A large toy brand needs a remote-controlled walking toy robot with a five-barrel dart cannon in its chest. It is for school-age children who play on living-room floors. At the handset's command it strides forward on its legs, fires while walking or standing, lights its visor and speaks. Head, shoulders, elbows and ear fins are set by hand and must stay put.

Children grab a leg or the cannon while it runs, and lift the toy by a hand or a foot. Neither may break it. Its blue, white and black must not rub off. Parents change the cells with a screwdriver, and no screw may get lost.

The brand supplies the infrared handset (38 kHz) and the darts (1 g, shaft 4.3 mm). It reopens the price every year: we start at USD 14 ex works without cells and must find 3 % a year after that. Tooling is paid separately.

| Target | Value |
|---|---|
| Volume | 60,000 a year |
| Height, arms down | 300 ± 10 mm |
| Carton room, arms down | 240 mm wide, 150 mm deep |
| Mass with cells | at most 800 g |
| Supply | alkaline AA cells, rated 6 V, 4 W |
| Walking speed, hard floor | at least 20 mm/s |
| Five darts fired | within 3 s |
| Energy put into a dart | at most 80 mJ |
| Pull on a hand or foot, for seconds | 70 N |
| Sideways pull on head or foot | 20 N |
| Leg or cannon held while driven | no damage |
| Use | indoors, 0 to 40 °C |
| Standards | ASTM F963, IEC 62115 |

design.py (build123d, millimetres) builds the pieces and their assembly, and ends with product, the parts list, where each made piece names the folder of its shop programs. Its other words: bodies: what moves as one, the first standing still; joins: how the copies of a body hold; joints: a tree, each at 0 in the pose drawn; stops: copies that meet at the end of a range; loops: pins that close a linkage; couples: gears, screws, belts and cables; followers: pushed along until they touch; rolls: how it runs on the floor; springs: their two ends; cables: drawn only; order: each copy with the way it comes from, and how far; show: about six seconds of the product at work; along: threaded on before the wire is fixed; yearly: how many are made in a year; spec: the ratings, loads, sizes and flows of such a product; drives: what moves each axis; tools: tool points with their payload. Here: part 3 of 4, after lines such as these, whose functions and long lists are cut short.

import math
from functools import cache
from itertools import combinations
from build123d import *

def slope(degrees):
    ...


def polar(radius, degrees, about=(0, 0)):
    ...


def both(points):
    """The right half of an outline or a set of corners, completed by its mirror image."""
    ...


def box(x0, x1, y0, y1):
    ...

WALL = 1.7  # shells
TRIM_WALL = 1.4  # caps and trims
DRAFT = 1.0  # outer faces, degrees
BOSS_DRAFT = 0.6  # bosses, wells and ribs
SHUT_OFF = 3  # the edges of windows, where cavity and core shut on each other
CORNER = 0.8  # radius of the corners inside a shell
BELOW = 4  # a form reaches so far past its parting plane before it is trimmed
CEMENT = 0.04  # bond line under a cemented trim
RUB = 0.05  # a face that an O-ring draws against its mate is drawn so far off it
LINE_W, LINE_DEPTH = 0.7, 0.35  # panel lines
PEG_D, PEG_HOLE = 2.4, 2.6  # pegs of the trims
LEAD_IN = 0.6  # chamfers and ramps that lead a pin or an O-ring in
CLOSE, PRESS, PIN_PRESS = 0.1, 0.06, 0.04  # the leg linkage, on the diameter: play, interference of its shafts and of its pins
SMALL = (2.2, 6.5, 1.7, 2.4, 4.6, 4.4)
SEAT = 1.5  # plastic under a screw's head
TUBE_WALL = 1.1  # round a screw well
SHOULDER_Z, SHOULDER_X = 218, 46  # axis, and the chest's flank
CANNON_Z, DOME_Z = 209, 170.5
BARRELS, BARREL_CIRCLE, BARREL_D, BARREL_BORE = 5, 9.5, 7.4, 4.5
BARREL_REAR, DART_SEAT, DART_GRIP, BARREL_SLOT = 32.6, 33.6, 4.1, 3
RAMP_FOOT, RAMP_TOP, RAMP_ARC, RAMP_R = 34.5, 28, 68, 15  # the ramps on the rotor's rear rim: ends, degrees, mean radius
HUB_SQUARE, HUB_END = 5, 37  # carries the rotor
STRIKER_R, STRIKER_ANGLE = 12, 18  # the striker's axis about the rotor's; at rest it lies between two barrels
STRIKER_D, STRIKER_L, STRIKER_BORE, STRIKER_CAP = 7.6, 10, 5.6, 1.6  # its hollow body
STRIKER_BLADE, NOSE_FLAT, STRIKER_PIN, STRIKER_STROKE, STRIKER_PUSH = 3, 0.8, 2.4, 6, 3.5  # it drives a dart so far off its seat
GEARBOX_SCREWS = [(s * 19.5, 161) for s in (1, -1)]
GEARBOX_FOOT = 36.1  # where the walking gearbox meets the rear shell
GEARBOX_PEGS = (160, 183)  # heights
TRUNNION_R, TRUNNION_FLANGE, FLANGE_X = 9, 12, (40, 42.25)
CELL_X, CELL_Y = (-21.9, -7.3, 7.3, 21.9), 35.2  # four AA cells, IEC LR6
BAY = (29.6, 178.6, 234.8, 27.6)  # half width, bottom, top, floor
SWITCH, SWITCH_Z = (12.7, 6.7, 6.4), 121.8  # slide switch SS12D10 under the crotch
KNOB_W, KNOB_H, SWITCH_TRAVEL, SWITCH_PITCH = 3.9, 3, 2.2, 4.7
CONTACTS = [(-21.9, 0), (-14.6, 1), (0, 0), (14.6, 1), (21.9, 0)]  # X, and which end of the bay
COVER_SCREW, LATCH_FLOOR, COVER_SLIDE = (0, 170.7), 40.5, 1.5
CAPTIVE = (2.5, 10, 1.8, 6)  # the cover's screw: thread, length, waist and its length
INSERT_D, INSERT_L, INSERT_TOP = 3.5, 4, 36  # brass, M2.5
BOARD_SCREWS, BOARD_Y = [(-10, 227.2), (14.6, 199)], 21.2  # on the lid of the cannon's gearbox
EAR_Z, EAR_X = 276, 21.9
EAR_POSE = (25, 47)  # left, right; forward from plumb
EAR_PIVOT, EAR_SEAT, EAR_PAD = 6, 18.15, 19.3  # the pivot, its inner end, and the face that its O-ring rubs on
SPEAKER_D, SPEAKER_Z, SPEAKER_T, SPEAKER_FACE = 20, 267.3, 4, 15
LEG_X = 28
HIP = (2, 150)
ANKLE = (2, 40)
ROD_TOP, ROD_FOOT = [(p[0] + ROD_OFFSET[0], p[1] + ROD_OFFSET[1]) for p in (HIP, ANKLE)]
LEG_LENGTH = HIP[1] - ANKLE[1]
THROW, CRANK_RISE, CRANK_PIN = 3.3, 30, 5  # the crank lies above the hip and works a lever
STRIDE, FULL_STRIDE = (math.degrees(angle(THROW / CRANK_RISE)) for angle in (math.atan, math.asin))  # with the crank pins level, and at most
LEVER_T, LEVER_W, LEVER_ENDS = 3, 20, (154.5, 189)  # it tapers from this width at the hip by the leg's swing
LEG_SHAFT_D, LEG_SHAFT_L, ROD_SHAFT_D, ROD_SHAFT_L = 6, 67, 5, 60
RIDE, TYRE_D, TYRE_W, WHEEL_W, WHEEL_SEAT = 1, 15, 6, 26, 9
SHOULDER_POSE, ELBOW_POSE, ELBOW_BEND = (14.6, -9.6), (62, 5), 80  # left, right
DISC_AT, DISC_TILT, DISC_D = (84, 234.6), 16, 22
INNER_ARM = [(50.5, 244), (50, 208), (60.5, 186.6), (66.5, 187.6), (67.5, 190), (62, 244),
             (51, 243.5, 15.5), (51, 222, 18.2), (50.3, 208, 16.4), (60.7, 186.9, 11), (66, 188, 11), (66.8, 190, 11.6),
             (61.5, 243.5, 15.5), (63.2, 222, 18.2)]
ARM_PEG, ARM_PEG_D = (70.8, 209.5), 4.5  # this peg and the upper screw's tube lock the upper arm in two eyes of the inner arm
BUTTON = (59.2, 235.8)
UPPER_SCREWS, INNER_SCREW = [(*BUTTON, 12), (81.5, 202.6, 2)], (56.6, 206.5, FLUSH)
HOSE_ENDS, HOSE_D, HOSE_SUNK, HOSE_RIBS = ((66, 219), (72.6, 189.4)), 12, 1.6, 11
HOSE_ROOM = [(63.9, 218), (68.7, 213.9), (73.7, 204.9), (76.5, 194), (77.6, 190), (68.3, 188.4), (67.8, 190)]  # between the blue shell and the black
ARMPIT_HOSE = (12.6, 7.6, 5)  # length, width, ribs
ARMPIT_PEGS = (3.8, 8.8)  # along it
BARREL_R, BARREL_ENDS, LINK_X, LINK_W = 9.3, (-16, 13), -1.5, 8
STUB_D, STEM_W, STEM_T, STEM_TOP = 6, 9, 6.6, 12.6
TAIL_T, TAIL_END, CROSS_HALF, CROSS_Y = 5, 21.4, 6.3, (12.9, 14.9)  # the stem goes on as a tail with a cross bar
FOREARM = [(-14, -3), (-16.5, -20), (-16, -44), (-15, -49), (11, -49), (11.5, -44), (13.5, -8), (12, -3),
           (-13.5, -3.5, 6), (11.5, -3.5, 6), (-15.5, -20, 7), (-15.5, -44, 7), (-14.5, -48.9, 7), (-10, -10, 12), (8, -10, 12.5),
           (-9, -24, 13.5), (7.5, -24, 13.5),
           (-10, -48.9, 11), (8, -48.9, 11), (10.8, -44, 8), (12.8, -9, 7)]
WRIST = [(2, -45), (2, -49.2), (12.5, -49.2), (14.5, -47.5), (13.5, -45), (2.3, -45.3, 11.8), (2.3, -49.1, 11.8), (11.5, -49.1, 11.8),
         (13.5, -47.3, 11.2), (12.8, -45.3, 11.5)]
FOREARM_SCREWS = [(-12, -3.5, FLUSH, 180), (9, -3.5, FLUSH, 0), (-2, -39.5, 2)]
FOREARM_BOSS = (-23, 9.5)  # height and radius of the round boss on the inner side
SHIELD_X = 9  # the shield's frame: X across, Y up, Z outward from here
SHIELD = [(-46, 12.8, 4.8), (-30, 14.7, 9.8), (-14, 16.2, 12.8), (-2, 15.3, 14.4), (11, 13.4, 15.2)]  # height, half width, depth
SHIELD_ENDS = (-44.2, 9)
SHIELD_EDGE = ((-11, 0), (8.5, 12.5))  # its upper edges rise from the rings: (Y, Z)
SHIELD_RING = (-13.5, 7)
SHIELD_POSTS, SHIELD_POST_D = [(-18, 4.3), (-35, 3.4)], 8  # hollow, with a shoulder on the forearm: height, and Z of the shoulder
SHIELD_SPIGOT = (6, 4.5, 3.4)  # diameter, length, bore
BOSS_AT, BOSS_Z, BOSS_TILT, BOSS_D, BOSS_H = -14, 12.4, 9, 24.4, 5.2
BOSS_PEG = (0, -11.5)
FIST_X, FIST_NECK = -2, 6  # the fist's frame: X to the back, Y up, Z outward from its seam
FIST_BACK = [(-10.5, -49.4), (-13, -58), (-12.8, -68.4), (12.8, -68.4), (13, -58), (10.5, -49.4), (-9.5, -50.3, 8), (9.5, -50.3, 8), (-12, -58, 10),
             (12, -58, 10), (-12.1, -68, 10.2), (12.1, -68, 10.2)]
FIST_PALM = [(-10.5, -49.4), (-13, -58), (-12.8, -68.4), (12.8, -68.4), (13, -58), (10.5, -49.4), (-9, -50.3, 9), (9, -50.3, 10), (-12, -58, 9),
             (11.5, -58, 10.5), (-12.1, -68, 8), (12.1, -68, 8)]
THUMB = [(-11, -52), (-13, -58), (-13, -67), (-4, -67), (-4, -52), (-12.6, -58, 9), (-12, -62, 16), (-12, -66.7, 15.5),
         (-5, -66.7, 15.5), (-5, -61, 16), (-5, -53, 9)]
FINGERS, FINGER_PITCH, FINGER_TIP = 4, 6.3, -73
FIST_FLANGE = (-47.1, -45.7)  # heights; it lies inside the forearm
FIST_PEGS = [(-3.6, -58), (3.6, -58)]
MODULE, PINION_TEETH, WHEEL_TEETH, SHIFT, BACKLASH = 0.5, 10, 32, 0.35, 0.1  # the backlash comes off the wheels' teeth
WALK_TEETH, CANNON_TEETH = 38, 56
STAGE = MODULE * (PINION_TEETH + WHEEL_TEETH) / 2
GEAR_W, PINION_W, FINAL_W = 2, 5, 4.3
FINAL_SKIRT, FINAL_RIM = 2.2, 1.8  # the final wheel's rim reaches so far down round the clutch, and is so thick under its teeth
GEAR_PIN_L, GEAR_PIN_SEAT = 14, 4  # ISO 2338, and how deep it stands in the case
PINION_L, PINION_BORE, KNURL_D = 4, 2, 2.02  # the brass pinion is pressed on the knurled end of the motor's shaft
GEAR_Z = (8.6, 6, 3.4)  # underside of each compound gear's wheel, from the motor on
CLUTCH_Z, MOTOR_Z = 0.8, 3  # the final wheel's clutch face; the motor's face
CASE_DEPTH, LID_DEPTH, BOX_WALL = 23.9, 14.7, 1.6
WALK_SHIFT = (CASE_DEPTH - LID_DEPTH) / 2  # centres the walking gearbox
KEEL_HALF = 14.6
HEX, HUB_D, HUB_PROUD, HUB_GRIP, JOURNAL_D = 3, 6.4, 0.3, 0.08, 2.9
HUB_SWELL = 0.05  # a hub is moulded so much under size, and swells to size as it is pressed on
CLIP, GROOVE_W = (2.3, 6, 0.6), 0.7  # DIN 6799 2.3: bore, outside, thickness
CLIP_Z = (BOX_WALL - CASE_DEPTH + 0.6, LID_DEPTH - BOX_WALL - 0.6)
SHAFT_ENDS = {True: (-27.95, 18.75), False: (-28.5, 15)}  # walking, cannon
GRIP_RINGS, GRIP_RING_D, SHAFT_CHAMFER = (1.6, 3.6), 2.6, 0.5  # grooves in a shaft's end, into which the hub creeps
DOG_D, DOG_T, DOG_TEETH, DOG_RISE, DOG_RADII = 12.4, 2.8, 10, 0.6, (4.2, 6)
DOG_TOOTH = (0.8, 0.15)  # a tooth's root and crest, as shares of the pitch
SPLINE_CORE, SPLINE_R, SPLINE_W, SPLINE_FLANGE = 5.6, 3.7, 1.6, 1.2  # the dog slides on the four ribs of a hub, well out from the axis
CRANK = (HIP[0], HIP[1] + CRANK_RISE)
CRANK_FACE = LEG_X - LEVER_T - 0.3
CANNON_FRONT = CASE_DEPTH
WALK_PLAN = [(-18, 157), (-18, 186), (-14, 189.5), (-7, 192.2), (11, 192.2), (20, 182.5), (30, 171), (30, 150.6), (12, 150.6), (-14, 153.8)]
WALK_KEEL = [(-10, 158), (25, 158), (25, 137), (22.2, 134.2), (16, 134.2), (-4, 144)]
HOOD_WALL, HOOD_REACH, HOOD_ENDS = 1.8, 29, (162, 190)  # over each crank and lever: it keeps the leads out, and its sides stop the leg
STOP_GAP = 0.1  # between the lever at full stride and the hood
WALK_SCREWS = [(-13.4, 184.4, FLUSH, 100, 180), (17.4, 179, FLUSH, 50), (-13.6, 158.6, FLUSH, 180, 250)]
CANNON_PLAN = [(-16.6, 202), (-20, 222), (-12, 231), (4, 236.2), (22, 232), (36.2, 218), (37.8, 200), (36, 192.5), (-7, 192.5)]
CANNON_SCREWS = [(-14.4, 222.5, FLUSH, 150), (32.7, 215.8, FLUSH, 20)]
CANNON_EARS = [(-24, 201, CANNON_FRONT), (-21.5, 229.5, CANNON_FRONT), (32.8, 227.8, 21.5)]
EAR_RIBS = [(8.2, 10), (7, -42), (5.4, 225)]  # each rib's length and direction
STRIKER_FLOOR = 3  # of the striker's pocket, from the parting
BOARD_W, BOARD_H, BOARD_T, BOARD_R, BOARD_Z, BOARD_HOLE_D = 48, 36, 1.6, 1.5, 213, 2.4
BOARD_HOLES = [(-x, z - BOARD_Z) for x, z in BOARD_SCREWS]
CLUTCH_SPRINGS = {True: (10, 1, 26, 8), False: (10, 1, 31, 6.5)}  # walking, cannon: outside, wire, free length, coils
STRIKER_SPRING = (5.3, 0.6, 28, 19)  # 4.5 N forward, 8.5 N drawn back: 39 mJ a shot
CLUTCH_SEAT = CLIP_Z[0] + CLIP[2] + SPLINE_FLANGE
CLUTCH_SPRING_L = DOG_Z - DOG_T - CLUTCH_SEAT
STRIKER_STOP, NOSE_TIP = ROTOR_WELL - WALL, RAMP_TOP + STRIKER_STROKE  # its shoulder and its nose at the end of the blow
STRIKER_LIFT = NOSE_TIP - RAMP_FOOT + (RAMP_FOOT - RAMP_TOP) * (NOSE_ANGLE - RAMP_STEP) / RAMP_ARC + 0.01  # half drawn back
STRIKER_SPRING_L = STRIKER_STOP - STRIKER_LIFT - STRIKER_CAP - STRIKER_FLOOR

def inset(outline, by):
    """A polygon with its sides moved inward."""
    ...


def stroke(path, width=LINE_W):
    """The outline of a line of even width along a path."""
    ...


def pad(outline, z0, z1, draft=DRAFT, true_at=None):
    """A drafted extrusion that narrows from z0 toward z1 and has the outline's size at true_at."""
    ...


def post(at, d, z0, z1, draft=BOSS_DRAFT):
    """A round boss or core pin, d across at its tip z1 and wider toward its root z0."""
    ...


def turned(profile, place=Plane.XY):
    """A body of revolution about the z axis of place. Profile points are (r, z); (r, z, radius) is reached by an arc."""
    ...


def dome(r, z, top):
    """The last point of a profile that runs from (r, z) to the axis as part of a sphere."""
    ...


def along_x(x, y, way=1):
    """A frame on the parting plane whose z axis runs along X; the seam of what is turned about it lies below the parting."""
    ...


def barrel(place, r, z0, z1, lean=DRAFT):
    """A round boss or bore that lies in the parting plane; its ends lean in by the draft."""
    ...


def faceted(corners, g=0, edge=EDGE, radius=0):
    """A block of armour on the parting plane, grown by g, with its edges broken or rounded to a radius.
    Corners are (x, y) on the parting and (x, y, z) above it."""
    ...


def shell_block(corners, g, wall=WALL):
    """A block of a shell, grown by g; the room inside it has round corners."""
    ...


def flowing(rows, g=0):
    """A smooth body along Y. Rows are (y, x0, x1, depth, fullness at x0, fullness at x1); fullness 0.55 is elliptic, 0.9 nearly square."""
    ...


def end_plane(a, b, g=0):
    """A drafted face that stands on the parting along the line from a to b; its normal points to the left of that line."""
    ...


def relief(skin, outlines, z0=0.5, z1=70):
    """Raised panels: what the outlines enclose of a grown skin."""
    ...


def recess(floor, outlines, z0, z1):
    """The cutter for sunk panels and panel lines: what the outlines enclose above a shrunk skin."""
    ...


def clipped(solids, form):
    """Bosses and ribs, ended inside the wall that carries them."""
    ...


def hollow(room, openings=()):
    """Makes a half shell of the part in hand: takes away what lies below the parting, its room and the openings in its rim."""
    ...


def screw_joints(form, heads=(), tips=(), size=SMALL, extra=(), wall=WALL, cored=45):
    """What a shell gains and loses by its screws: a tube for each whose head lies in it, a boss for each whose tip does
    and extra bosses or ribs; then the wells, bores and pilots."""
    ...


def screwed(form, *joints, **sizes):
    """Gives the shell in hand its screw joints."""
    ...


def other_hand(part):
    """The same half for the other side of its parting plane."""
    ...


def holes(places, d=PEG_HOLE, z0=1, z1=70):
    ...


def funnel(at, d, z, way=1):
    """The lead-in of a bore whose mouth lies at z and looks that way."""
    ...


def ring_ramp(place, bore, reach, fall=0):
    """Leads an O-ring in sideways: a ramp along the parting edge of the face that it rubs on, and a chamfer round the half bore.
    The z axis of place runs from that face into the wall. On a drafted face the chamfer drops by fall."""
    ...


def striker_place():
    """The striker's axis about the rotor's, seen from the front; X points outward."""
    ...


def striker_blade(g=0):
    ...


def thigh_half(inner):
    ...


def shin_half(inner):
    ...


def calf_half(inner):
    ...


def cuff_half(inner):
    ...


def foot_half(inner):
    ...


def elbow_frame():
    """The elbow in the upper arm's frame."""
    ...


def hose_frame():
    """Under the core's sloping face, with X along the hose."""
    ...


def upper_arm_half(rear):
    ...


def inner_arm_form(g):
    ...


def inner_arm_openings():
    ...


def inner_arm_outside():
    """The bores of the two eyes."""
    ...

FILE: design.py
@cache
def inner_arm_half(rear):
    (x, y), (peg_x, peg_y) = BUTTON, ARM_PEG
    sleeve = [post(BUTTON, 10.4, 25, 0), pad(box(x - 3, x + 4, y, y + 8), 25, 0, BOSS_DRAFT, 0)]
    eyes = [post(BUTTON, 10.3, 0, 13), post(ARM_PEG, 8.4, 0, 8.6), pad(box(63, peg_x, peg_y - 3.9, peg_y + 3.9), 0, 8.2, BOSS_DRAFT)]
    bosses, bores = screw_joints(inner_arm_form, *(([INNER_SCREW], ()) if rear else ((), [INNER_SCREW])), extra=sleeve)
    with BuildPart() as half:
        add([inner_arm_form(0), barrel(along_x(0, SHOULDER_Z), TRUNNION_FLANGE, *FLANGE_X)])
        add(recess(faceted(INNER_ARM, -LINE_DEPTH), [stroke([(60, 219), (60.5, 205), (64.8, 191), (62.5, 188.5)])], 9, 20), mode=Mode.SUBTRACT)
        hollow(inner_arm_form(-WALL), inner_arm_openings())
        add(bosses)
        add([eye - inner_arm_form(-WALL / 2) for eye in eyes])
        add(bores + inner_arm_outside(), mode=Mode.SUBTRACT)
    return half.part


def ribbed(length, d, ribs):
    """Half a corrugated hose, lying along X."""
    r, pitch = d / 2 - 0.8, length / ribs
    with BuildPart() as hose:
        add(turned([(0, -0.1), (r, 0)] + [(r, (k + 1) * pitch, -pitch * 0.57) for k in range(ribs)] + [(0, length + 0.1)], along_x(0, 0)))
        split(bisect_by=Plane.XY)
    return hose.part


def hose_seat():
    return pad(box(55, 85, 180, 225), -1, 25).split(hose_frame().offset(HOSE_SUNK + CEMENT), Keep.BOTTOM)


@cache
def make_arm_hose_left():
    with BuildPart() as hose:
        add(hose_frame().location * ribbed(math.dist(*HOSE_ENDS), HOSE_D, HOSE_RIBS))
        add(pad(HOSE_ROOM, 0, 25, DRAFT, 8), mode=Mode.INTERSECT)
        add(hose_seat(), mode=Mode.SUBTRACT)
    return hose.part


def make_arm_hose_right():
    return other_hand(make_arm_hose_left())


def make_armpit_hose():
    with BuildPart() as hose:
        add([ribbed(*ARMPIT_HOSE)] + holes([(x, 0) for x in ARMPIT_PEGS], PEG_D, -1.6, 0))
    return hose.part


def make_shoulder_disc():
    r = DISC_D / 2
    with BuildPart() as disc:
        add(turned([(0, -2.6), (1.94, -2.6), (2.04, 3.4), (7.2, 3), (7.4, 1.2), (9.4, 1.2), (9.5, 0), (r, 0), (r - 0.1, 2), (r - 0.7, 2.6), (9, 2.7),
                    (8.7, 6.4), (8.2, 6.8), (7.2, 6.8), (6.6, 4.8),
                    (4, 4.8), (3.4, 6.2), (1.3, 6.6), (0, 5.9)]))
        flute = pad(box(8.55, 9.6, -0.3, 0.3), 7.5, 3.2, 2, 3.2)
        with PolarLocations(0, 12, start_angle=15):
            add(flute, mode=Mode.SUBTRACT)
    return disc.part


def make_elbow_link():
    """The middle of the elbow's barrel. Z is the elbow's axis, Y the stem, whose tail the upper arm closes round; the lug under it ends the bend both ways."""
    half = LINK_W / 2
    stem = box(-STEM_W / 2, STEM_W / 2, 7, STEM_TOP)
    tail = both([(STEM_W / 2, STEM_TOP - 1), (STEM_W / 2, CROSS_Y[0]), (CROSS_HALF, CROSS_Y[0]), (CROSS_HALF, CROSS_Y[1]),
                 (STEM_W / 2, CROSS_Y[1]), (STEM_W / 2, TAIL_END)])
    lug = [polar(r, 270 + ELBOW_BEND / 2 + a) for r, a in ((8, -8), (11.4, -8), (11.4, 8), (8, 8))]
    with BuildPart() as link:
        add([post((0, 0), 2 * BARREL_R - 0.1, 0, half), pad(stem, 0, STEM_T / 2, BOSS_DRAFT), pad(tail, 0, TAIL_T / 2, BOSS_DRAFT), pad(lug, 0, 2.9)])
        add([turned([(STUB_D / 2, half - 0.9), (4.9, half - 0.9), (5, half + 1), (STUB_D / 2, half + 1)]),
             turned([(6.2, 1.7), (7.6, 1.7), (7.7, half + 1), (6.1, half + 1)]), pad(box(-1, 1, 9, 11.4), half + 1, 2.2)], mode=Mode.SUBTRACT)
        add(turned([(0, half), (STUB_D / 2, half), (STUB_D / 2, half + 2), (STUB_D / 2 - 0.4, half + 2.4), (0, half + 2.4)]))
        add(post((0, 0), 2.6, half + 3, 1.4), mode=Mode.SUBTRACT)
        mirror(about=Plane.XY)
    return link.part


@cache
def forearm_form(g):
    with BuildPart() as form:
        add([shell_block(FOREARM, g), barrel(along_x(0, 0), BARREL_R + g, BARREL_ENDS[0] - g, BARREL_ENDS[1] + g)])
    return form.part


@cache
def forearm_openings():
    window = Solid.extrude(Face(Wire.make_polygon([(LINK_X - 3.2, -r * math.cos(math.radians(a)), r * math.sin(math.radians(a)))
                                                   for r, a in ((7, -8), (12, -8), (12, 20), (12, ELBOW_BEND / 2 + 8), (7, ELBOW_BEND / 2 + 8))])),
                           (6.4, 0, 0))
    wrist = pad(box(FIST_X - FIST_NECK - 0.15, FIST_X + FIST_NECK + 0.15, -51, -46), -1, FIST_NECK + 0.15, SHUT_OFF, FIST_NECK - 1)
    d, length, _ = SHIELD_SPIGOT
    sockets = [barrel(along_x(SHIELD_X, y), d / 2 + 0.05, z - length - 0.5, z + 1, SHUT_OFF) for y, z in SHIELD_POSTS]
    ramps = [cut for s in (1, -1) for cut in ring_ramp(along_x(LINK_X + s * (LINK_W / 2 + 0.3), 0, s), STUB_D + 0.2, 4.7)]
    slot = barrel(along_x(LINK_X, 0), BARREL_R + 0.3, -LINK_W / 2 - 0.3, LINK_W / 2 + 0.3, BOSS_DRAFT)
    return [slot, window, wrist, barrel(along_x(LINK_X, 0), STUB_D / 2 + 0.1, -LINK_W / 2 - 2.6, LINK_W / 2 + 2.6)] + sockets + ramps


@cache
def forearm_room():
    """It leaves the cheeks beside the elbow link and the sleeves for the shield's posts."""
    cheeks = [pad(box(x - 1, x + 1, -7, 12), 20, -BELOW - 1, BOSS_DRAFT, 0) for x in (LINK_X - LINK_W / 2 - 1, LINK_X + LINK_W / 2 + 1)]
    d, length, _ = SHIELD_SPIGOT
    sleeves = [pad(box(SHIELD_X + z - length, 16, y - d / 2 - 1.4, y + d / 2 + 1.4), 20, -BELOW - 1, BOSS_DRAFT, 0) for y, z in SHIELD_POSTS]
    with BuildPart() as room:
        add(forearm_form(-WALL))
        add(cheeks + sleeves, mode=Mode.SUBTRACT)
        add([pad(box(SHIELD_X + z - length + 1.2, 16, y - 1.6, y + 1.6), -1, 20, BOSS_DRAFT, 0) & forearm_form(-WALL) for y, z in SHIELD_POSTS])
    return room.part


@cache
def forearm_half(rear):
    height, r = FOREARM_BOSS
    with BuildPart() as half:
        add([forearm_form(0), faceted(WRIST, 0, 0.6)] + [barrel(along_x(SHIELD_X, y), SHIELD_POST_D / 2 + 0.3, z - 1.5, z) for y, z in SHIELD_POSTS])
        add(turned([(0, 14.5), (r - 2, 14.5), (r - 2.2, 16.8), (r - 3.8, 17.2), (r - 4.2, 18), (2.8, 18.4), (2.4, 18.9), (0, 19.1)],
                   along_x(0, height, -1)))
        if rear:
            add(recess(faceted(FOREARM, -0.5), [box(-12, 7, y, y + 1.1) for y in (-13, -29, -34.5, -45)], 9, 15), mode=Mode.SUBTRACT)
            add(relief(faceted(FOREARM, 1.3), [box(LINK_X - 6, LINK_X + 6, -9.4, -4)], 5, 15))  # backs the elbow's stop at full bend
        else:
            frame = stroke([(-9, -9), (3.5, -22), (4.5, -46)], 2.6)
            add(relief(faceted(FOREARM, 1.1), [frame, stroke([(-1.5, -25), (-2, -41), (-9.5, -41), (-9.5, -17)], 1.6),
                                               [(-7, -21), (-4, -26), (-4.3, -34), (-7, -29)]], 9, 16))
        add([turned([(BARREL_R - 0.25, x), (10, x), (10, x + 0.6), (BARREL_R - 0.25, x + 0.6)], along_x(0, 0)) & pad(box(-20, 20, -4, 11), -1, 11)
             for x in (-9.6, 6)], mode=Mode.SUBTRACT)
        hollow(forearm_room(), forearm_openings())
        screwed(forearm_form, *((FOREARM_SCREWS, ()) if rear else ((), FOREARM_SCREWS)))
    return half.part


def shield_edge():
    (y0, z0), (y1, z1) = SHIELD_EDGE
    return Plane((0, y0, z0), x_dir=(1, 0, 0), z_dir=(0, z0 - z1, y1 - y0))


@cache
def shield_form(g):
    low, high = SHIELD_ENDS
    with BuildPart() as form:
        add(flowing([(y, -w, w, depth, 0.84, 0.84) for y, w, depth in SHIELD], g))
        split(bisect_by=end_plane((0, high), (1, high), g), keep=Keep.BOTTOM)
        split(bisect_by=end_plane((1, low), (0, low), g), keep=Keep.BOTTOM)
    return form.part


def shield_room():
    return [shield_form(-TRIM_WALL), pad(box(-10.6, 10.6, -46, -41), -1, 3, SHUT_OFF, 1)]


def shield_dimples():
    return [turned([(0, 16.8), (1.6, 16.8), (2, 17.25), (2, 60), (0, 60)], along_x(0, SHIELD_RING[0], s)) for s in (1, -1)]


def make_shield():
    y, d = SHIELD_RING
    with BuildPart() as shield:
        add(shield_form(0))
        lines = [stroke([(s * 9.5, -28), (s * 6, -31), (s * 5, -40), (s * 8.5, -41)]) for s in (1, -1)] + [stroke([(-4.4, -36), (4.4, -36)])]
        add(recess(shield_form(-LINE_DEPTH), lines, 4, 13), mode=Mode.SUBTRACT)
        add(recess(shield_form(-LINE_DEPTH), [stroke([(0, a), (0, b)]) for a, b in ((-45, -37), (-35, -32.6), (5, 10))], 3, 17), mode=Mode.SUBTRACT)
        add(shield_room(), mode=Mode.SUBTRACT)
        split(bisect_by=Plane.XY)
        split(bisect_by=shield_edge())
        add([turned([(0, 15.1), (d / 2, 15.2), (d / 2, 16.6), (d / 2 - 0.6, 17.15), (0, 17.2)], along_x(0, y, s)) for s in (1, -1)])
        spigot, length, bore = SHIELD_SPIGOT
        for height, z in SHIELD_POSTS:
            add(clipped([post((0, height), SHIELD_POST_D, 20, z + CEMENT / 2)], shield_form(-TRIM_WALL / 2)))
            add(post((0, height), spigot - 0.08, z + 0.1, z - length))
            add(clipped([post((0, height), bore, 20, z - length - 0.1, -0.5)], shield_form(-TRIM_WALL)), mode=Mode.SUBTRACT)
        add(holes([BOSS_PEG], z0=8) + shield_dimples(), mode=Mode.SUBTRACT)
    return shield.part


def boss_frame():
    return Plane((0, BOSS_AT, BOSS_Z), x_dir=(1, 0, 0), z_dir=(0, -slope(BOSS_TILT), 1))


def boss_room():
    return [shield_form(CEMENT),
            turned([(0, -1), (BOSS_D / 2 - 3.4, -1), (BOSS_D / 2 - 3.8, 1.6), dome(BOSS_D / 2 - 3.8, 1.6, BOSS_H - 1.7)], boss_frame())]


def make_shield_boss():
    r = BOSS_D / 2
    with BuildPart() as boss:
        add(turned([(0, -4), (r + 0.9, -4), (r, 0), dome(r, 0, BOSS_H)], boss_frame()))
        for a, reach in ((0, 12.4), (90, 17), (180, 12.4), (270, 17)):
            claw = [(x, s * 2.8) for x in (r - 3.4, reach + 1) for s in (1, -1)] + [(x, s * 1.6, z)
                                                                                    for x, z in ((r - 2.6, 7), (reach - 0.4, 5.6)) for s in (1, -1)]
            add(boss_frame().location * Rot(0, 0, a) * Pos(0, 0, -4) * faceted(claw, 0, 0.5).split(Plane.XY))
        add(boss_room(), mode=Mode.SUBTRACT)
        add(post(BOSS_PEG, PEG_D, BOSS_Z + BOSS_H - 1, BOSS_Z - 1, 0.5))
    return boss.part


@cache
def fist_form(g, palm):
    reach = 13.5 if palm else 10.6
    with BuildPart() as form:
        add(faceted(FIST_PALM if palm else FIST_BACK, g, radius=2))
        add(faceted([(x, y, z) for x in (-FIST_NECK, FIST_NECK) for y in (-54, -45.8 - 2 * g) for z in (0, FIST_NECK)], g, 0))
        if g:
            add(faceted([(x, y, z) for x in (-12.4, 12.4) for y in (-63, FINGER_TIP + 1.2) for z in (0, reach - 1)], g, 0))
        else:
            fingers = [((k - 1.5) * FINGER_PITCH, FINGER_TIP + 0.5 * abs(k - 1.5)) for k in range(FINGERS)]
            add([faceted([(x + u, y, z) for u in (-3.5, 3.5) for y in (-62.5 if palm else -65.5, tip) for z in (0, reach)], radius=2.2)
                 for x, tip in fingers])
        if palm:
            add(faceted(THUMB, g, radius=2))
    return form.part


@cache
def fist_half(palm):
    with BuildPart() as half:
        add([fist_form(0, palm), pad(box(-FIST_NECK - 2, FIST_NECK + 2, *FIST_FLANGE), -1, FIST_NECK + 1.5)])
        if not palm:
            add(recess(faceted(FIST_BACK, -0.45), [stroke([(x * 0.85, -51), (x, -66)], 0.9) for x in (-6.5, 0, 6.5)], 6, 12), mode=Mode.SUBTRACT)
        hollow(fist_form(-TRIM_WALL - 0.1, palm))
        add(clipped([post(p, 4.8 if palm else PEG_D, 20, 0) for p in FIST_PEGS], fist_form(-TRIM_WALL / 2, palm)))
        if palm:
            add([post(p, PEG_HOLE, -1, 7) for p in FIST_PEGS], mode=Mode.SUBTRACT)
        else:
            add([post(p, PEG_D - 0.06, 0, -2.8) for p in FIST_PEGS])
    return half.part


# ======================================================================== gearboxes


def final_stage(teeth):
    return MODULE * (PINION_TEETH + teeth) / 2


def train(walk):
    """Centres from the motor to the output: each follows from the next by its centre distance and a direction."""
    centres, turns = ([CRANK], (223, 301, 0, 0)) if walk else ([(0, CANNON_Z)], (74, 344, 310, 286))
    for distance, turn in zip((final_stage(WALK_TEETH if walk else CANNON_TEETH), STAGE, STAGE, STAGE), turns):
        centres.insert(0, polar(distance, turn, centres[0]))
    return centres


def bearing_of(a, b):
    return math.degrees(math.atan2(b[1] - a[1], b[0] - a[0]))


def gear_turns(walk):
    """How each compound gear and the motor's pinion stand so that their teeth mesh with the output wheel at 0."""
    centres, turns, teeth = train(walk), [0], WALK_TEETH if walk else CANNON_TEETH
    for driver, follower in zip(centres[-2::-1], centres[::-1]):
        line = bearing_of(follower, driver)
        turns.insert(0, (line + 180 + 180 / PINION_TEETH + (line - turns[0]) * teeth / PINION_TEETH) % (360 / PINION_TEETH))
        teeth = WHEEL_TEETH
    return turns


@cache
def involute(teeth, shift, thinned=0):
    """A spur gear's outline, 20 degrees pressure angle, with a tooth on the X axis."""
    pitch, angle = MODULE * teeth / 2, math.radians(20)
    base, tip, root = pitch * math.cos(angle), pitch + MODULE * (1 + shift), pitch - MODULE * (1.25 - shift)
    unroll = lambda r: math.sqrt(max((r / base) ** 2 - 1, 0))
    thickness = MODULE * (math.pi / 2 + 2 * shift * math.tan(angle)) - thinned
    half = lambda r: math.degrees(thickness / (2 * pitch) + math.tan(angle) - angle - unroll(r) + math.atan(unroll(r)))
    low, edges = max(root, base), []
    radii = (low, low + (tip - low) * 0.45, tip)
    for k in range(teeth):
        turn, step = 360 * k / teeth, 360 / teeth
        rise, fall = [polar(r, turn - half(r)) for r in radii], [polar(r, turn + half(r)) for r in radii[::-1]]
        floor = [fall[-1]] + [polar(root, turn + half(low)),
                              polar(root, turn + step - half(low))] * (root < base) + [polar(low, turn + step - half(low))]
        edges += [Edge.make_three_point_arc(*rise), Edge.make_line(rise[-1], fall[0]),
                  Edge.make_three_point_arc(*fall)] + [Edge.make_line(p, q) for p, q in zip(floor, floor[1:])]
    return Face(Wire(edges))

def make_compound_gear():
    with BuildPart() as gear:
        extrude(involute(WHEEL_TEETH, -SHIFT, BACKLASH), GEAR_W, dir=(0, 0, 1))
        extrude(involute(PINION_TEETH, SHIFT), PINION_W, dir=(0, 0, -1))
        Cylinder(1.04, 12, mode=Mode.SUBTRACT)
    return gear.part


def make_motor_pinion():
    with BuildPart() as pinion:
        extrude(involute(PINION_TEETH, SHIFT), PINION_L, dir=(0, 0, 1))
        with Locations((0, 0, PINION_L)):
            CounterSinkHole(PINION_BORE / 2, PINION_BORE / 2 + 0.2, counter_sink_angle=90)
    return pinion.part


def face_teeth(z, way, turn):
    """The clutch's shallow teeth, which ride over each other above its torque."""
    step, (root, crest) = 180 / DOG_TEETH, DOG_TOOTH
    section = lambda r: Wire.make_polygon([(r, -r * slope(step) * root, z - way * 0.01), (r, r * slope(step) * root, z - way * 0.01),
                                           (r, r * slope(step) * crest, z + way * DOG_RISE), (r, -r * slope(step) * crest, z + way * DOG_RISE)])
    tooth = Solid.make_loft([section(r * math.cos(math.radians(step) * root)) for r in DOG_RADII], ruled=True)
    return [Rot(0, 0, turn + 2 * k * step) * tooth for k in range(DOG_TEETH)]


def hexagon(across, z0, z1):
    return pad([polar(across / math.sqrt(3), 60 * k) for k in range(6)], z0, z1, 0)


def wheel_recess(teeth):
    """The room for the dog inside the final wheel's rim."""
    root = MODULE * (teeth / 2 - 1.25 - SHIFT)
    return post((0, 0), 2 * (root - FINAL_RIM), -FINAL_SKIRT - 1, 0, DRAFT)


def clutch_wheel(teeth):
    """Loose on the shaft; its sleeve bears against a clip. Z = 0 is its clutch face."""
    with BuildPart() as wheel:
        extrude(Pos(0, 0, -FINAL_SKIRT) * involute(teeth, -SHIFT, BACKLASH), FINAL_W, dir=(0, 0, 1))
        add(wheel_recess(teeth), mode=Mode.SUBTRACT)
        add([post((0, 0), 6.5, 1, CLIP_Z[1] - CLIP[2] - CLUTCH_Z)] + face_teeth(0, -1, 0))
        add(wheel_bore(), mode=Mode.SUBTRACT)
    return wheel.part


def wheel_bore():
    """Under the teeth it runs close on the corners of the hexagon."""
    r = HEX / math.sqrt(3) + 0.03
    return turned([(0, -1), (r, -1), (r, 3), (r + 0.13, 16), (0, 16)])


def make_walk_wheel():
    return clutch_wheel(WALK_TEETH)


def make_cannon_wheel():
    return clutch_wheel(CANNON_TEETH)


def spline(g, z0, z1, draft):
    """A core with four ribs, true to size at z1."""
    ribs = [pad(box(-a - g, a + g, -b - g, b + g), z0, z1, draft, z1) for a, b in ((SPLINE_R, SPLINE_W / 2), (SPLINE_W / 2, SPLINE_R))]
    return [post((0, 0), SPLINE_CORE + 2 * g, z0, z1, draft)] + ribs


def clutch_hub_bore():
    top = CLUTCH_Z - 0.1 - CLUTCH_SEAT
    return [hexagon(HEX + 0.05, top - 6, top + 1), post((0, 0), HEX + 0.55, -SPLINE_FLANGE - 1, top - 5, 0.5)]


def make_clutch_hub():
    """Fast to the hexagon shaft: it seats the spring at Z = 0 and carries the dog."""
    with BuildPart() as hub:
        add([post((0, 0), 10.6, 0, -SPLINE_FLANGE)] + spline(0, 0, CLUTCH_Z - 0.1 - CLUTCH_SEAT, 0.5))
        add(clutch_hub_bore(), mode=Mode.SUBTRACT)
    return hub.part


def make_clutch_dog():
    """Slides on the hub's ribs. Z = 0 is the face with the teeth."""
    with BuildPart() as dog:
        add([post((0, 0), DOG_D, 0, -DOG_T)] + face_teeth(0, 1, 180 / DOG_TEETH))
        add(spline(0.13, -DOG_T - 1, 1, 0), mode=Mode.SUBTRACT)
    return dog.part


def make_crank():
    """Z = 0 is its outer face; the hub runs in the gearbox's wall."""
    hub = CRANK_FACE - (LID_DEPTH + WALK_SHIFT - BOX_WALL) + HUB_PROUD
    with BuildPart() as crank:
        add([post((0, 0), 2 * THROW + CRANK_PIN + 1, 0, -2.4), post((0, 0), 8.4, -2.4, BOX_WALL + HUB_PROUD + 0.2 - hub),
             post((0, 0), HUB_D - HUB_SWELL, -2.4, -hub, 0)])
        r, top = CRANK_PIN / 2, LEVER_T + LEAD_IN
        add(turned([(0, 0), (r, 0), (r - 0.03, LEVER_T), (r - LEAD_IN, top), (0.9, top), (0.85, 0.5), (0, 0.5)], Plane((THROW, 0, 0))))
        add(hexagon(HEX - HUB_GRIP, -hub - 1, -1.2), mode=Mode.SUBTRACT)
    return crank.part


def rotor_hub_bore():
    return hexagon(HEX - HUB_GRIP, -12, -SHAFT_ENDS[False][0] + 0.1 - STRIKER_STOP + RUB)


def make_rotor_hub():
    """Z = 0 is its flange, which bears on the back of the chest's floor; +Z points to the rotor, which it carries on a square."""
    face, half = STRIKER_STOP - RUB, HUB_SQUARE / 2
    with BuildPart() as hub:
        add([post((0, 0), 12, 0, -1.6), post((0, 0), 7.8, 0, BARREL_REAR - face),
             pad(box(-half, half, -half, half), 1, HUB_END - face, BOSS_DRAFT, HUB_END - face)])
        add(post((0, 0), HUB_D - HUB_SWELL, -1, CANNON_FRONT - BOX_WALL - face - HUB_PROUD, 0))
        add([rotor_hub_bore(), post((0, 0), SMALL[2], HUB_END - face, 31.2 - face)], mode=Mode.SUBTRACT)
    return hub.part


def make_striker():
    """Z = 0 is the shoulder, which ends the blow on the chest's floor. The blade passes through that floor:
    its nose, toward +X, rides on the rotor's greased ramps, and its pin hits the dart."""
    half, nose, web = STRIKER_BLADE / 2, NOSE_TIP - STRIKER_STOP, BARREL_REAR - 0.4 - STRIKER_STOP
    with BuildPart() as striker:
        add([pad(striker_blade(), 0, web, 0.5), pad(box(RAMP_R - 1.5 - STRIKER_R, STRIKER_D / 2, -half, half), 0, nose, 0.5)])
        split(bisect_by=Plane((0, NOSE_FLAT - half, nose), z_dir=(0, slope(25), 1)), keep=Keep.BOTTOM)
        add(post((0, 0), STRIKER_D - 0.2, 0, nose + 1), mode=Mode.INTERSECT)
        add([post((0, 0), STRIKER_D - 0.18, 0, -STRIKER_L, 0.5),
             post((BARREL_CIRCLE - STRIKER_R, 0), STRIKER_PIN - 0.1, web - 1, DART_SEAT + STRIKER_PUSH - STRIKER_STOP, 0.5)])
        add(post((0, 0), STRIKER_BORE - 0.1, -STRIKER_L - 1, -STRIKER_CAP, 0.5), mode=Mode.SUBTRACT)
    return striker.part


def coil(outer, wire, length):
    with BuildPart() as spring:
        add(turned([(outer / 2 - wire, 0), (outer / 2, 0), (outer / 2, length), (outer / 2 - wire, length)]))
    return spring.part


def shaft_grooves(walk, rear):
    """(distance from that end to the groove's near wall, diameter)."""
    clip = abs(SHAFT_ENDS[walk][rear] - CLIP_Z[rear])
    return [(at, GRIP_RING_D) for at in GRIP_RINGS if walk or not rear] + [(clip, CLIP[0])]


def hex_shaft(walk):
    low, high = SHAFT_ENDS[walk]
    with BuildPart() as shaft:
        with BuildSketch(Plane.XY.offset(low)):
            RegularPolygon(HEX / 2, 6, major_radius=False)
        extrude(amount=high - low)
        for rear, end in enumerate((Plane.XY.offset(low), Plane((0, 0, high), z_dir=(0, 0, -1)))):
            add([turned(box(d / 2, HEX, at, at + GROOVE_W), end) for at, d in shaft_grooves(walk, rear)], mode=Mode.SUBTRACT)
            r = JOURNAL_D / 2 if rear and not walk else HEX / 2 + 0.3
            add(turned([(r - SHAFT_CHAMFER, 0), (HEX, 0), (HEX, SHAFT_CHAMFER), (r, SHAFT_CHAMFER)], end), mode=Mode.SUBTRACT)
        if not walk:
            add(turned(box(JOURNAL_D / 2, HEX, CLIP_Z[1], high)), mode=Mode.SUBTRACT)
    return shaft.part


def motor_can(g=0, z0=-25, z1=0, draft=0):
    """The can of a 130-size motor: 20 across, 15 over the flats, which face along X."""
    with BuildPart() as can:
        add(post((0, 0), 20 + 2 * g, z0, z1, draft))
        add(pad(box(-7.5 - g, 7.5 + g, -12 - g, 12 + g), z0, z1, draft, z1), mode=Mode.INTERSECT)
    return can.part.solid()


def motor_place(walk):
    centres = train(walk)
    return Location((*centres[0], MOTOR_Z), (0, 0, bearing_of(centres[0], centres[1])))


def keel_depth(lid):
    return KEEL_HALF + (-WALK_SHIFT if lid else WALK_SHIFT)


@cache
def gearbox_form(g, walk, lid):
    """Drawn upward from the parting for both halves; the case is then mirrored. Its corners are round, inside and out."""
    blocks = [(WALK_PLAN if walk else CANNON_PLAN, LID_DEPTH if lid else CASE_DEPTH)] + [(WALK_KEEL, keel_depth(lid))] * walk
    radius = BOX_WALL + CORNER
    with BuildPart() as form:
        add([pad(inset(plan, radius), -BELOW, depth - radius, BOSS_DRAFT, 0).fix().offset_3d([], radius + g) for plan, depth in blocks])
    return form.part


def striker_pocket(g=0):
    """The bore for the striker's body and the narrower one for its spring, in the case; grown by g, it is their tube."""
    x, y = polar(STRIKER_R, 180 - STRIKER_ANGLE, (0, CANNON_Z))
    step, mouth = STRIKER_STOP - STRIKER_STROKE - STRIKER_L - 0.3, CASE_DEPTH + (-1 if g else 1)
    return [post((x, y), d + 2 * g, mouth, z - g, 0.5) for d, z in ((STRIKER_D + 0.05, step), (STRIKER_BORE, STRIKER_FLOOR))]


def gearbox_outside(walk, lid):
    """Holes that the cavity forms."""
    inside = (LID_DEPTH if lid else CASE_DEPTH) - BOX_WALL - 0.5
    found = [post(train(walk)[-1], (JOURNAL_D if lid and not walk else HUB_D) + CLOSE, 30, inside, 0)]
    if not lid:
        found.append(motor_place(walk) * pad(box(-5.2, 5.2, -7.5, 7.5), 30, inside - MOTOR_Z, 0))
    if not walk:
        found += [post(at, SMALL[2], BOARD_Y, BOARD_Y - SMALL[1] - 0.8) for at in BOARD_SCREWS] if lid else striker_pocket()
    return found


def lever_hood(lid):
    """Stands on the gearbox's side round the crank and the leg's lever, on a rounded root."""
    side = LEVER_W / 2 * math.cos(math.radians(FULL_STRIDE)) + STOP_GAP + HOOD_WALL / 2
    low, high = HOOD_ENDS[0], HOOD_ENDS[1] + HOOD_WALL / 2
    path = [(HIP[0] + x, y) for x, y in both([(side, low), (side, high - 3), (side - 3, high)])]
    shift, root = -WALK_SHIFT if lid else WALK_SHIFT, LID_DEPTH if lid else CASE_DEPTH
    half = lambda z: HOOD_WALL / 2 + (LEG_X - LEVER_T + shift - z) * slope(0.5)
    foot, tip = half(root) + CORNER + 0.1, HOOD_REACH + shift
    with BuildPart() as hood:
        with BuildLine() as line:
            Polyline(path)
        with BuildSketch(Plane.XZ.offset(-low)) as section:
            with Locations((path[0][0], 0)):
                Polygon(*both([(foot + 0.1, root - BOX_WALL - CORNER), (foot, root), (half(root), root), (half(tip), tip)]), align=None)
            fillet(section.vertices().group_by(Axis.Y)[1].sort_by(Axis.X)[1:3], CORNER)
        sweep(path=line.line, transition=Transition.RIGHT)
        add(pad(inset(WALK_PLAN, 0.05), 0, 40, BOSS_DRAFT), mode=Mode.INTERSECT)
        split(bisect_by=end_plane((1, low), (0, low)), keep=Keep.BOTTOM)
    return hood.part


def leg_pivots(lid):
    """The seats of the two shafts that the legs hang on: place, diameter and outer end."""
    return [(HIP, LEG_SHAFT_D, LID_DEPTH if lid else CASE_DEPTH), (ROD_TOP, ROD_SHAFT_D, keel_depth(lid))]


def cannon_wells():
    """For the screws that hold the cannon's gearbox to the chest."""
    return [post(at, SMALL[4], -1, foot - SEAT) for *at, foot in CANNON_EARS]


def mount_boss(lid):
    """Takes a screw from the back of the waist; a slide forms it."""
    return Plane((0, GEARBOX_SCREWS[0][1], GEARBOX_SCREWS[0][0] + (-WALK_SHIFT if lid else WALK_SHIFT) ), x_dir=(0, 0, -1), z_dir=(1, 0, 0))


@cache
def gearbox_half(walk, lid):
    centres, screws, place = train(walk), WALK_SCREWS if walk else CANNON_SCREWS, motor_place(walk)
    floor = (LID_DEPTH if lid else CASE_DEPTH) - BOX_WALL
    tips = [z + GEAR_W + 0.15 if lid else PINION_W + 0.15 - z for z in GEAR_Z]
    with BuildPart() as half:
        add([gearbox_form(0, walk, lid)] + [lever_hood(lid)] * walk)
        hollow(gearbox_form(-BOX_WALL, walk, lid))
        pivots = [post(at, d + 3, 30, 4) for at, d, _ in leg_pivots(lid) * walk]
        screwed(lambda g: gearbox_form(g, walk, lid), *(((), screws) if lid else (screws, ())), extra=pivots, wall=BOX_WALL)
        add([post(c, 4, floor + 0.5, tip) for c, tip in zip(centres[1:4], tips)])
        if lid:  # three stepped ribs centre the motor's front and hold it down by its shoulders
            ribs = [pad(stroke([polar(r, turn) for r in (start, 15 if walk else 13)], 1.4), floor + 0.5, 0.2, BOSS_DRAFT, 0.2)
                    for start, turn in ((7.5, 105), (5.5, 180), (7.5, 255))]
            can = motor_can(0.05, -1, MOTOR_Z + 0.05, BOSS_DRAFT)
            add(clipped([Pos(0, 0, -MOTOR_Z) * place * (rib - can) for rib in ribs], gearbox_form(-BOX_WALL / 2, walk, lid)))
        else:  # the motor's socket
            add(Pos(0, 0, -MOTOR_Z) * place * motor_can(1.5, floor + 0.5, floor - 3, BOSS_DRAFT))
            add(Pos(0, 0, -MOTOR_Z) * place * motor_can(0.1, floor - 4, 25 - MOTOR_Z + 0.05, BOSS_DRAFT), mode=Mode.SUBTRACT)
        if walk:
            add(post(HIP, LEG_SHAFT_D + 2.8, keel_depth(lid) - 0.5, floor + BOX_WALL + 0.1))
            for at, d, top in leg_pivots(lid):  # they grip only at their outer ends
                add([post(at, d - PRESS, -1, top + 1, 0), post(at, d + 0.1, -1, top - 3.6, 0.5), funnel(at, d - PRESS, top)], mode=Mode.SUBTRACT)
            add(turned([(0, 26), (3.4, 26), (3, GEARBOX_FOOT - 0.05), (SMALL[2] / 2 + 0.04, GEARBOX_FOOT - 0.05),
                        (SMALL[2] / 2 - 0.06, GEARBOX_FOOT - 5.8), (0, GEARBOX_FOOT - 5.8)],
                       mount_boss(lid)) - gearbox_form(-BOX_WALL / 2, walk, lid))
            add([barrel(along_x(0, y, -1), 2.5, 17, 22) & post((-20, y), 12, 0, 5) for y in GEARBOX_PEGS])
        if not walk and lid:
            add([post(at, SMALL[5], LID_DEPTH - 0.5, BOARD_Y - BOARD_T) for at in BOARD_SCREWS])
            add(clipped([post(at, SMALL[5], floor + 0.5, floor - 1) for at in BOARD_SCREWS], gearbox_form(-BOX_WALL / 2, walk, lid)))
        if not walk and not lid:
            web = pad(stroke([polar(r, 180 - STRIKER_ANGLE, (0, CANNON_Z)) for r in (15, 21)], 5), floor + 0.5, 9, BOSS_DRAFT, 9)
            add(striker_pocket(1.2) + [clipped([web], gearbox_form(-BOX_WALL / 2, walk, lid))])
            add([post(at, SMALL[4] + 2 * TUBE_WALL, 0, foot) for *at, foot in CANNON_EARS])
            add([pad(stroke([at, polar(reach, angle, at)], 1.4), 0, foot, BOSS_DRAFT, foot)
                 for (*at, foot), (reach, angle) in zip(CANNON_EARS, EAR_RIBS)])
            add(cannon_wells() + holes(CANNON_EARS, SMALL[3]), mode=Mode.SUBTRACT)
        add([post(c, 2.03, tip, tip + (2.9 if lid else GEAR_PIN_SEAT + 0.1)) for c, tip in zip(centres[1:4], tips)] + gearbox_outside(walk, lid), mode=Mode.SUBTRACT)
    return half.part


# ======================================================================== one function for each piece that shares a half's features


def make_upper_arm_left_front():
    return upper_arm_half(False)


def make_upper_arm_left_rear():
    return other_hand(upper_arm_half(True))


def make_upper_arm_right_front():
    return other_hand(upper_arm_half(False))


def make_upper_arm_right_rear():
    return upper_arm_half(True)


def make_inner_arm_left_front():
    return inner_arm_half(False)


def make_inner_arm_left_rear():
    return other_hand(inner_arm_half(True))


def make_inner_arm_right_front():
    return other_hand(inner_arm_half(False))


def make_inner_arm_right_rear():
    return inner_arm_half(True)


def make_forearm_left_front():
    return forearm_half(False)


def make_forearm_left_rear():
    return other_hand(forearm_half(True))


def make_forearm_right_front():
    return other_hand(forearm_half(False))


def make_forearm_right_rear():
    return forearm_half(True)


def make_thigh_left_outer():
    return thigh_half(False)


def make_thigh_left_inner():
    return other_hand(thigh_half(True))


def make_thigh_right_outer():
    return other_hand(thigh_half(False))


def make_thigh_right_inner():
    return thigh_half(True)


def make_shin_left_outer():
    return shin_half(False)


def make_shin_left_inner():
    return other_hand(shin_half(True))


def make_shin_right_outer():
    return other_hand(shin_half(False))


def make_shin_right_inner():
    return shin_half(True)


def make_calf_left_outer():
    return calf_half(False)


def make_calf_left_inner():
    return other_hand(calf_half(True))


def make_calf_right_outer():
    return other_hand(calf_half(False))


def make_calf_right_inner():
    return calf_half(True)


def make_cuff_left_outer():
    return cuff_half(False)


def make_cuff_left_inner():
    return other_hand(cuff_half(True))


def make_cuff_right_outer():
    return other_hand(cuff_half(False))


def make_cuff_right_inner():
    return cuff_half(True)


def make_foot_left_outer():
    return foot_half(False)


def make_foot_left_inner():
    return other_hand(foot_half(True))


def make_foot_right_outer():
    return other_hand(foot_half(False))


def make_foot_right_inner():
    return foot_half(True)


def make_fist_palm_left():
    return other_hand(fist_half(True))


def make_fist_palm_right():
    return fist_half(True)


def make_fist_back():
    return fist_half(False)


def make_walk_lid():
    return gearbox_half(True, True)


def make_walk_case():
    return other_hand(gearbox_half(True, False))


def make_cannon_lid():
    return gearbox_half(False, True)


def make_cannon_case():
    return other_hand(gearbox_half(False, False))


def make_crank_shaft():
    return hex_shaft(True)


def make_cannon_shaft():
    return hex_shaft(False)


def make_walk_clutch_spring():
    return coil(*CLUTCH_SPRINGS[True][:2], CLUTCH_SPRING_L)


def make_cannon_clutch_spring():
    return coil(*CLUTCH_SPRINGS[False][:2], CLUTCH_SPRING_L)


def make_striker_spring():
    return coil(*STRIKER_SPRING[:2], STRIKER_SPRING_L)


def make_board():
    with BuildPart() as board:
        with BuildSketch():
            RectangleRounded(BOARD_W, BOARD_H, BOARD_R)
            with Locations(*BOARD_HOLES):
                Circle(BOARD_HOLE_D / 2, mode=Mode.SUBTRACT)
        extrude(amount=BOARD_T)
    return board.part


# ======================================================================== bought parts


def make_screw(size):
    """Pan-head tapping screw with a cross recess."""
    d, length = size[:2]
    head, height = (4.2, 1.8) if d < 2.5 else (4.9, 2.15)
    with BuildPart() as screw:
        add(turned([(0, -length), (d / 10, -length), (d / 2, 0.8 * d - length), (d / 2, 0), (head / 2, 0), (head / 2, height * 0.58),
                    (head / 3, height), (0, height)]))
        add([pad(box(-a, a, -b, b), height, height * 0.45, 0) for a, b in ((1.1, 0.25), (0.25, 1.1))], mode=Mode.SUBTRACT)
    return screw.part


def make_pin(d, length):
    """ISO 2338, from z = 0 up."""
    return turned([(0, 0), (0.4 * d, 0), (d / 2, d / 10), (d / 2, length - d / 10), (0.4 * d, length), (0, length)])


def make_o_ring(bore, cord):
    return Solid.make_torus((bore + cord) / 2, cord / 2)


def make_washer(bore, outside, thickness):
    return turned(box(bore / 2, outside / 2, 0, thickness))


def make_clip(bore, outside, thickness):
    """DIN 6799, open toward +X."""
    with BuildPart() as clip:
        add(make_washer(bore, outside, thickness))
        add(pad(box(0, outside, -0.43 * bore, 0.43 * bore), -1, 1, 0), mode=Mode.SUBTRACT)
    return clip.part


def make_cover_screw():
    """Pan-head captive screw with a waisted shank."""
    d, length, waist, waist_l = CAPTIVE
    with BuildPart() as screw:
        add(turned([(0, -length), (d / 2 - 0.3, -length), (d / 2, 0.3 - length), (d / 2, -waist_l), (waist / 2, -waist_l), (waist / 2, 0), (2.4, 0),
                    (2.4, 1.1), (1.6, 1.9), (0, 1.9)]))
        add([pad(box(-a, a, -b, b), 1.9, 0.8, 0) for a, b in ((1.2, 0.25), (0.25, 1.2))], mode=Mode.SUBTRACT)
    return screw.part


def make_insert():
    return turned(box(CAPTIVE[0] / 2, INSERT_D / 2, -INSERT_L, 0))


def make_motor():
    with BuildPart() as motor:
        add([motor_can(), post((0, 0), 10, -25, -27, 0), post((0, 0), 6, 0, 1.6, 0)]
            + [pad(box(-1, 1, y - 0.15, y + 0.15), -25, -27.5, 0) for y in (-6.5, 6.5)])
        add(post((0, 0), 2.04, -24, 2, 0), mode=Mode.SUBTRACT)
    return motor.part


def make_motor_shaft():
    with BuildPart() as shaft:
        add([post((0, 0), 2, -23.95, 9.5, 0), post((0, 0), KNURL_D, 4.4, 9.2, 0)])
    return shaft.part


def make_cell():
    """IEC LR6, minus at z = 0."""
    return turned([(0, 0), (6.75, 0), (7.15, 0.5), (7.15, 48.6), (6.75, 49.1), (2.55, 49.1), (2.55, 50.3), (0, 50.3)])


def make_contact(spring_at=None, pip_at=None, tab_at=0):
    """Battery contact for AA cells: a plate on the bay's end wall (z = 0), a barbed tab through its floor, a conical spring and a pip."""
    half, low = 13 if spring_at and pip_at else 5.5, BAY[3] - CELL_Y
    with BuildPart() as contact:
        add([pad(box(-half, half, low + CORNER, 5), 0, 0.4, 0), pad(box(tab_at - 1.55, tab_at + 1.55, low - 3.6, low + 1), 0, 0.4, 0)])
        with BuildSketch(Plane.YZ.offset(tab_at)):
            Polygon((low - 3.5, 0.1), (low - WALL - 0.04, 1.1), (low - WALL - 0.04, 1.4), (low - 3.5, 0.4), align=None)
        extrude(amount=0.7, both=True)
        if spring_at is not None:
            add(turned([(3.4, 0.4), (4, 0.4), (2.4, 4.9), (1.8, 4.9)], Plane((spring_at, 0, 0))))
        if pip_at is not None:
            add(post((pip_at, 0), 3, 0.4, 1, 30))
    return contact.part


def make_switch():
    length, width, height = SWITCH
    with BuildPart() as switch:
        add(pad(box(-length / 2, length / 2, -width / 2, width / 2), 0, height, 0))
        add([pad(box(x - 0.35, x + 0.35, -0.65, 0.65), height, height + 5, 0) for x in (-SWITCH_PITCH, 0, SWITCH_PITCH)])
        add(pad(box(-(KNOB_W + SWITCH_TRAVEL) / 2, (KNOB_W + SWITCH_TRAVEL) / 2, -2, 2), -1, 2, 0), mode=Mode.SUBTRACT)
    return switch.part


def make_switch_knob():
    """Switched on."""
    return pad(box((SWITCH_TRAVEL - KNOB_W) / 2, (SWITCH_TRAVEL + KNOB_W) / 2, -KNOB_W / 2, KNOB_W / 2), -KNOB_H, 1.95, 0)


def make_speaker():
    r = SPEAKER_D / 2
    return turned([(0, -0.8), (r - 1.5, -0.3), (r - 1.5, 0), (r, 0), (r, -2), (6, -2.2), (6, -SPEAKER_T), (0, -SPEAKER_T)])


def make_lamp():
    with BuildPart() as lamp:
        add([turned([(0, 0), (2.9, 0), (2.9, 1), (2.5, 1), (2.5, 6.1), (0, 8.6, -2.5)]), pad(box(-1.5, 1.5, -0.25, 0.25), -4, 0, 0)])
    return lamp.part


def make_receiver():
    with BuildPart() as receiver:
        add([pad(box(-3, 3, -4.2, 2.8), -3.8, 0, 0), turned([(0, 0), (2, 0), (0, 1.6, -2.1)])]
            + [pad(box(x - 0.25, x + 0.25, -5.8, -4), -3.2, -2.8, 0) for x in (-2.5, 0, 2.5)])
    return receiver.part


# ======================================================================== frames: side 0 is the robot's left, side 1 its right

SIDES, SIGN = ("left", "right"), (1, -1)
BODY = Pos(0, 0, RIDE - LEG_LENGTH * (1 - math.cos(math.radians(STRIDE))))
FRONT = BODY * Plane.XZ.location
REAR = BODY * Plane((0, 0, 0), x_dir=(-1, 0, 0), z_dir=(0, 1, 0)).location
ACROSS = BODY * Plane.YZ.location
OVER = Rot(180, 0, 0)  # faces the other way along Z
SWING = (-STRIDE, STRIDE)


def about(point, degrees):
    return Pos(*point) * Rot(0, 0, degrees) * Pos(-point[0], -point[1])


LEG = [ACROSS * Pos(0, 0, s * LEG_X) * about(HIP, a) for s, a in zip(SIGN, SWING)]
FOOT = [leg * about(ANKLE, -a) for leg, a in zip(LEG, SWING)]
ROD = [ACROSS * Pos(*ROD_TOP, s * LEG_X) * Rot(0, 0, a) for s, a in zip(SIGN, SWING)]
ARM = [side * Pos(0, SHOULDER_Z) * Rot(s * a, 0, 0) * Pos(0, -SHOULDER_Z) for side, s, a in zip((FRONT, REAR), SIGN, SHOULDER_POSE)]
LINK = [arm * elbow_frame() * Pos(LINK_X, 0) * Rot(0, -90 * s, 0) for arm, s in zip(ARM, SIGN)]
FORE = [arm * elbow_frame() * Rot(-s * a, 0, 0) for arm, s, a in zip(ARM, SIGN, ELBOW_POSE)]
SHIELDS = [fore * along_x(SHIELD_X, 0).location for fore in FORE]
FIST = [fore * along_x(FIST_X, 0).location for fore in FORE]
EAR = [ACROSS * Pos(0, EAR_Z, s * EAR_X) * Rot(0, 0, -a) for s, a in zip(SIGN, EAR_POSE)]
EAR_END = [ACROSS * Pos(0, EAR_Z, s * EAR_SEAT) * (OVER if s > 0 else Location()) for s in SIGN]
GEARBOX = {True: ACROSS * Pos(0, 0, WALK_SHIFT), False: REAR}  # walking, cannon
OUTPUT = {walk: GEARBOX[walk] * Pos(*train(walk)[-1]) for walk in GEARBOX}
MOTOR = {walk: GEARBOX[walk] * motor_place(walk) for walk in GEARBOX}
CANNON = FRONT * Pos(0, CANNON_Z)
STRIKER = CANNON * striker_place() * Pos(0, 0, STRIKER_STOP - STRIKER_LIFT)
LATCH = REAR * Pos(*COVER_SCREW)
BOARD = FRONT * Pos(0, BOARD_Z, -BOARD_Y)
CONTACT = [REAR * Pos(x, BAY[1 + upper], CELL_Y) * (Rot(90, 0, 0) if upper else Rot(90, 0, 0) * Rot(0, 180, 0)) for x, upper in CONTACTS]


def heads(frame, joints, sign=1):
    """Screws whose heads lie in the half on that side of a parting plane."""
    return [frame * (Pos(x, y, SEAT - meet) if sign > 0 else Pos(x, y, meet - SEAT) * OVER) for x, y, meet, *_ in joints]
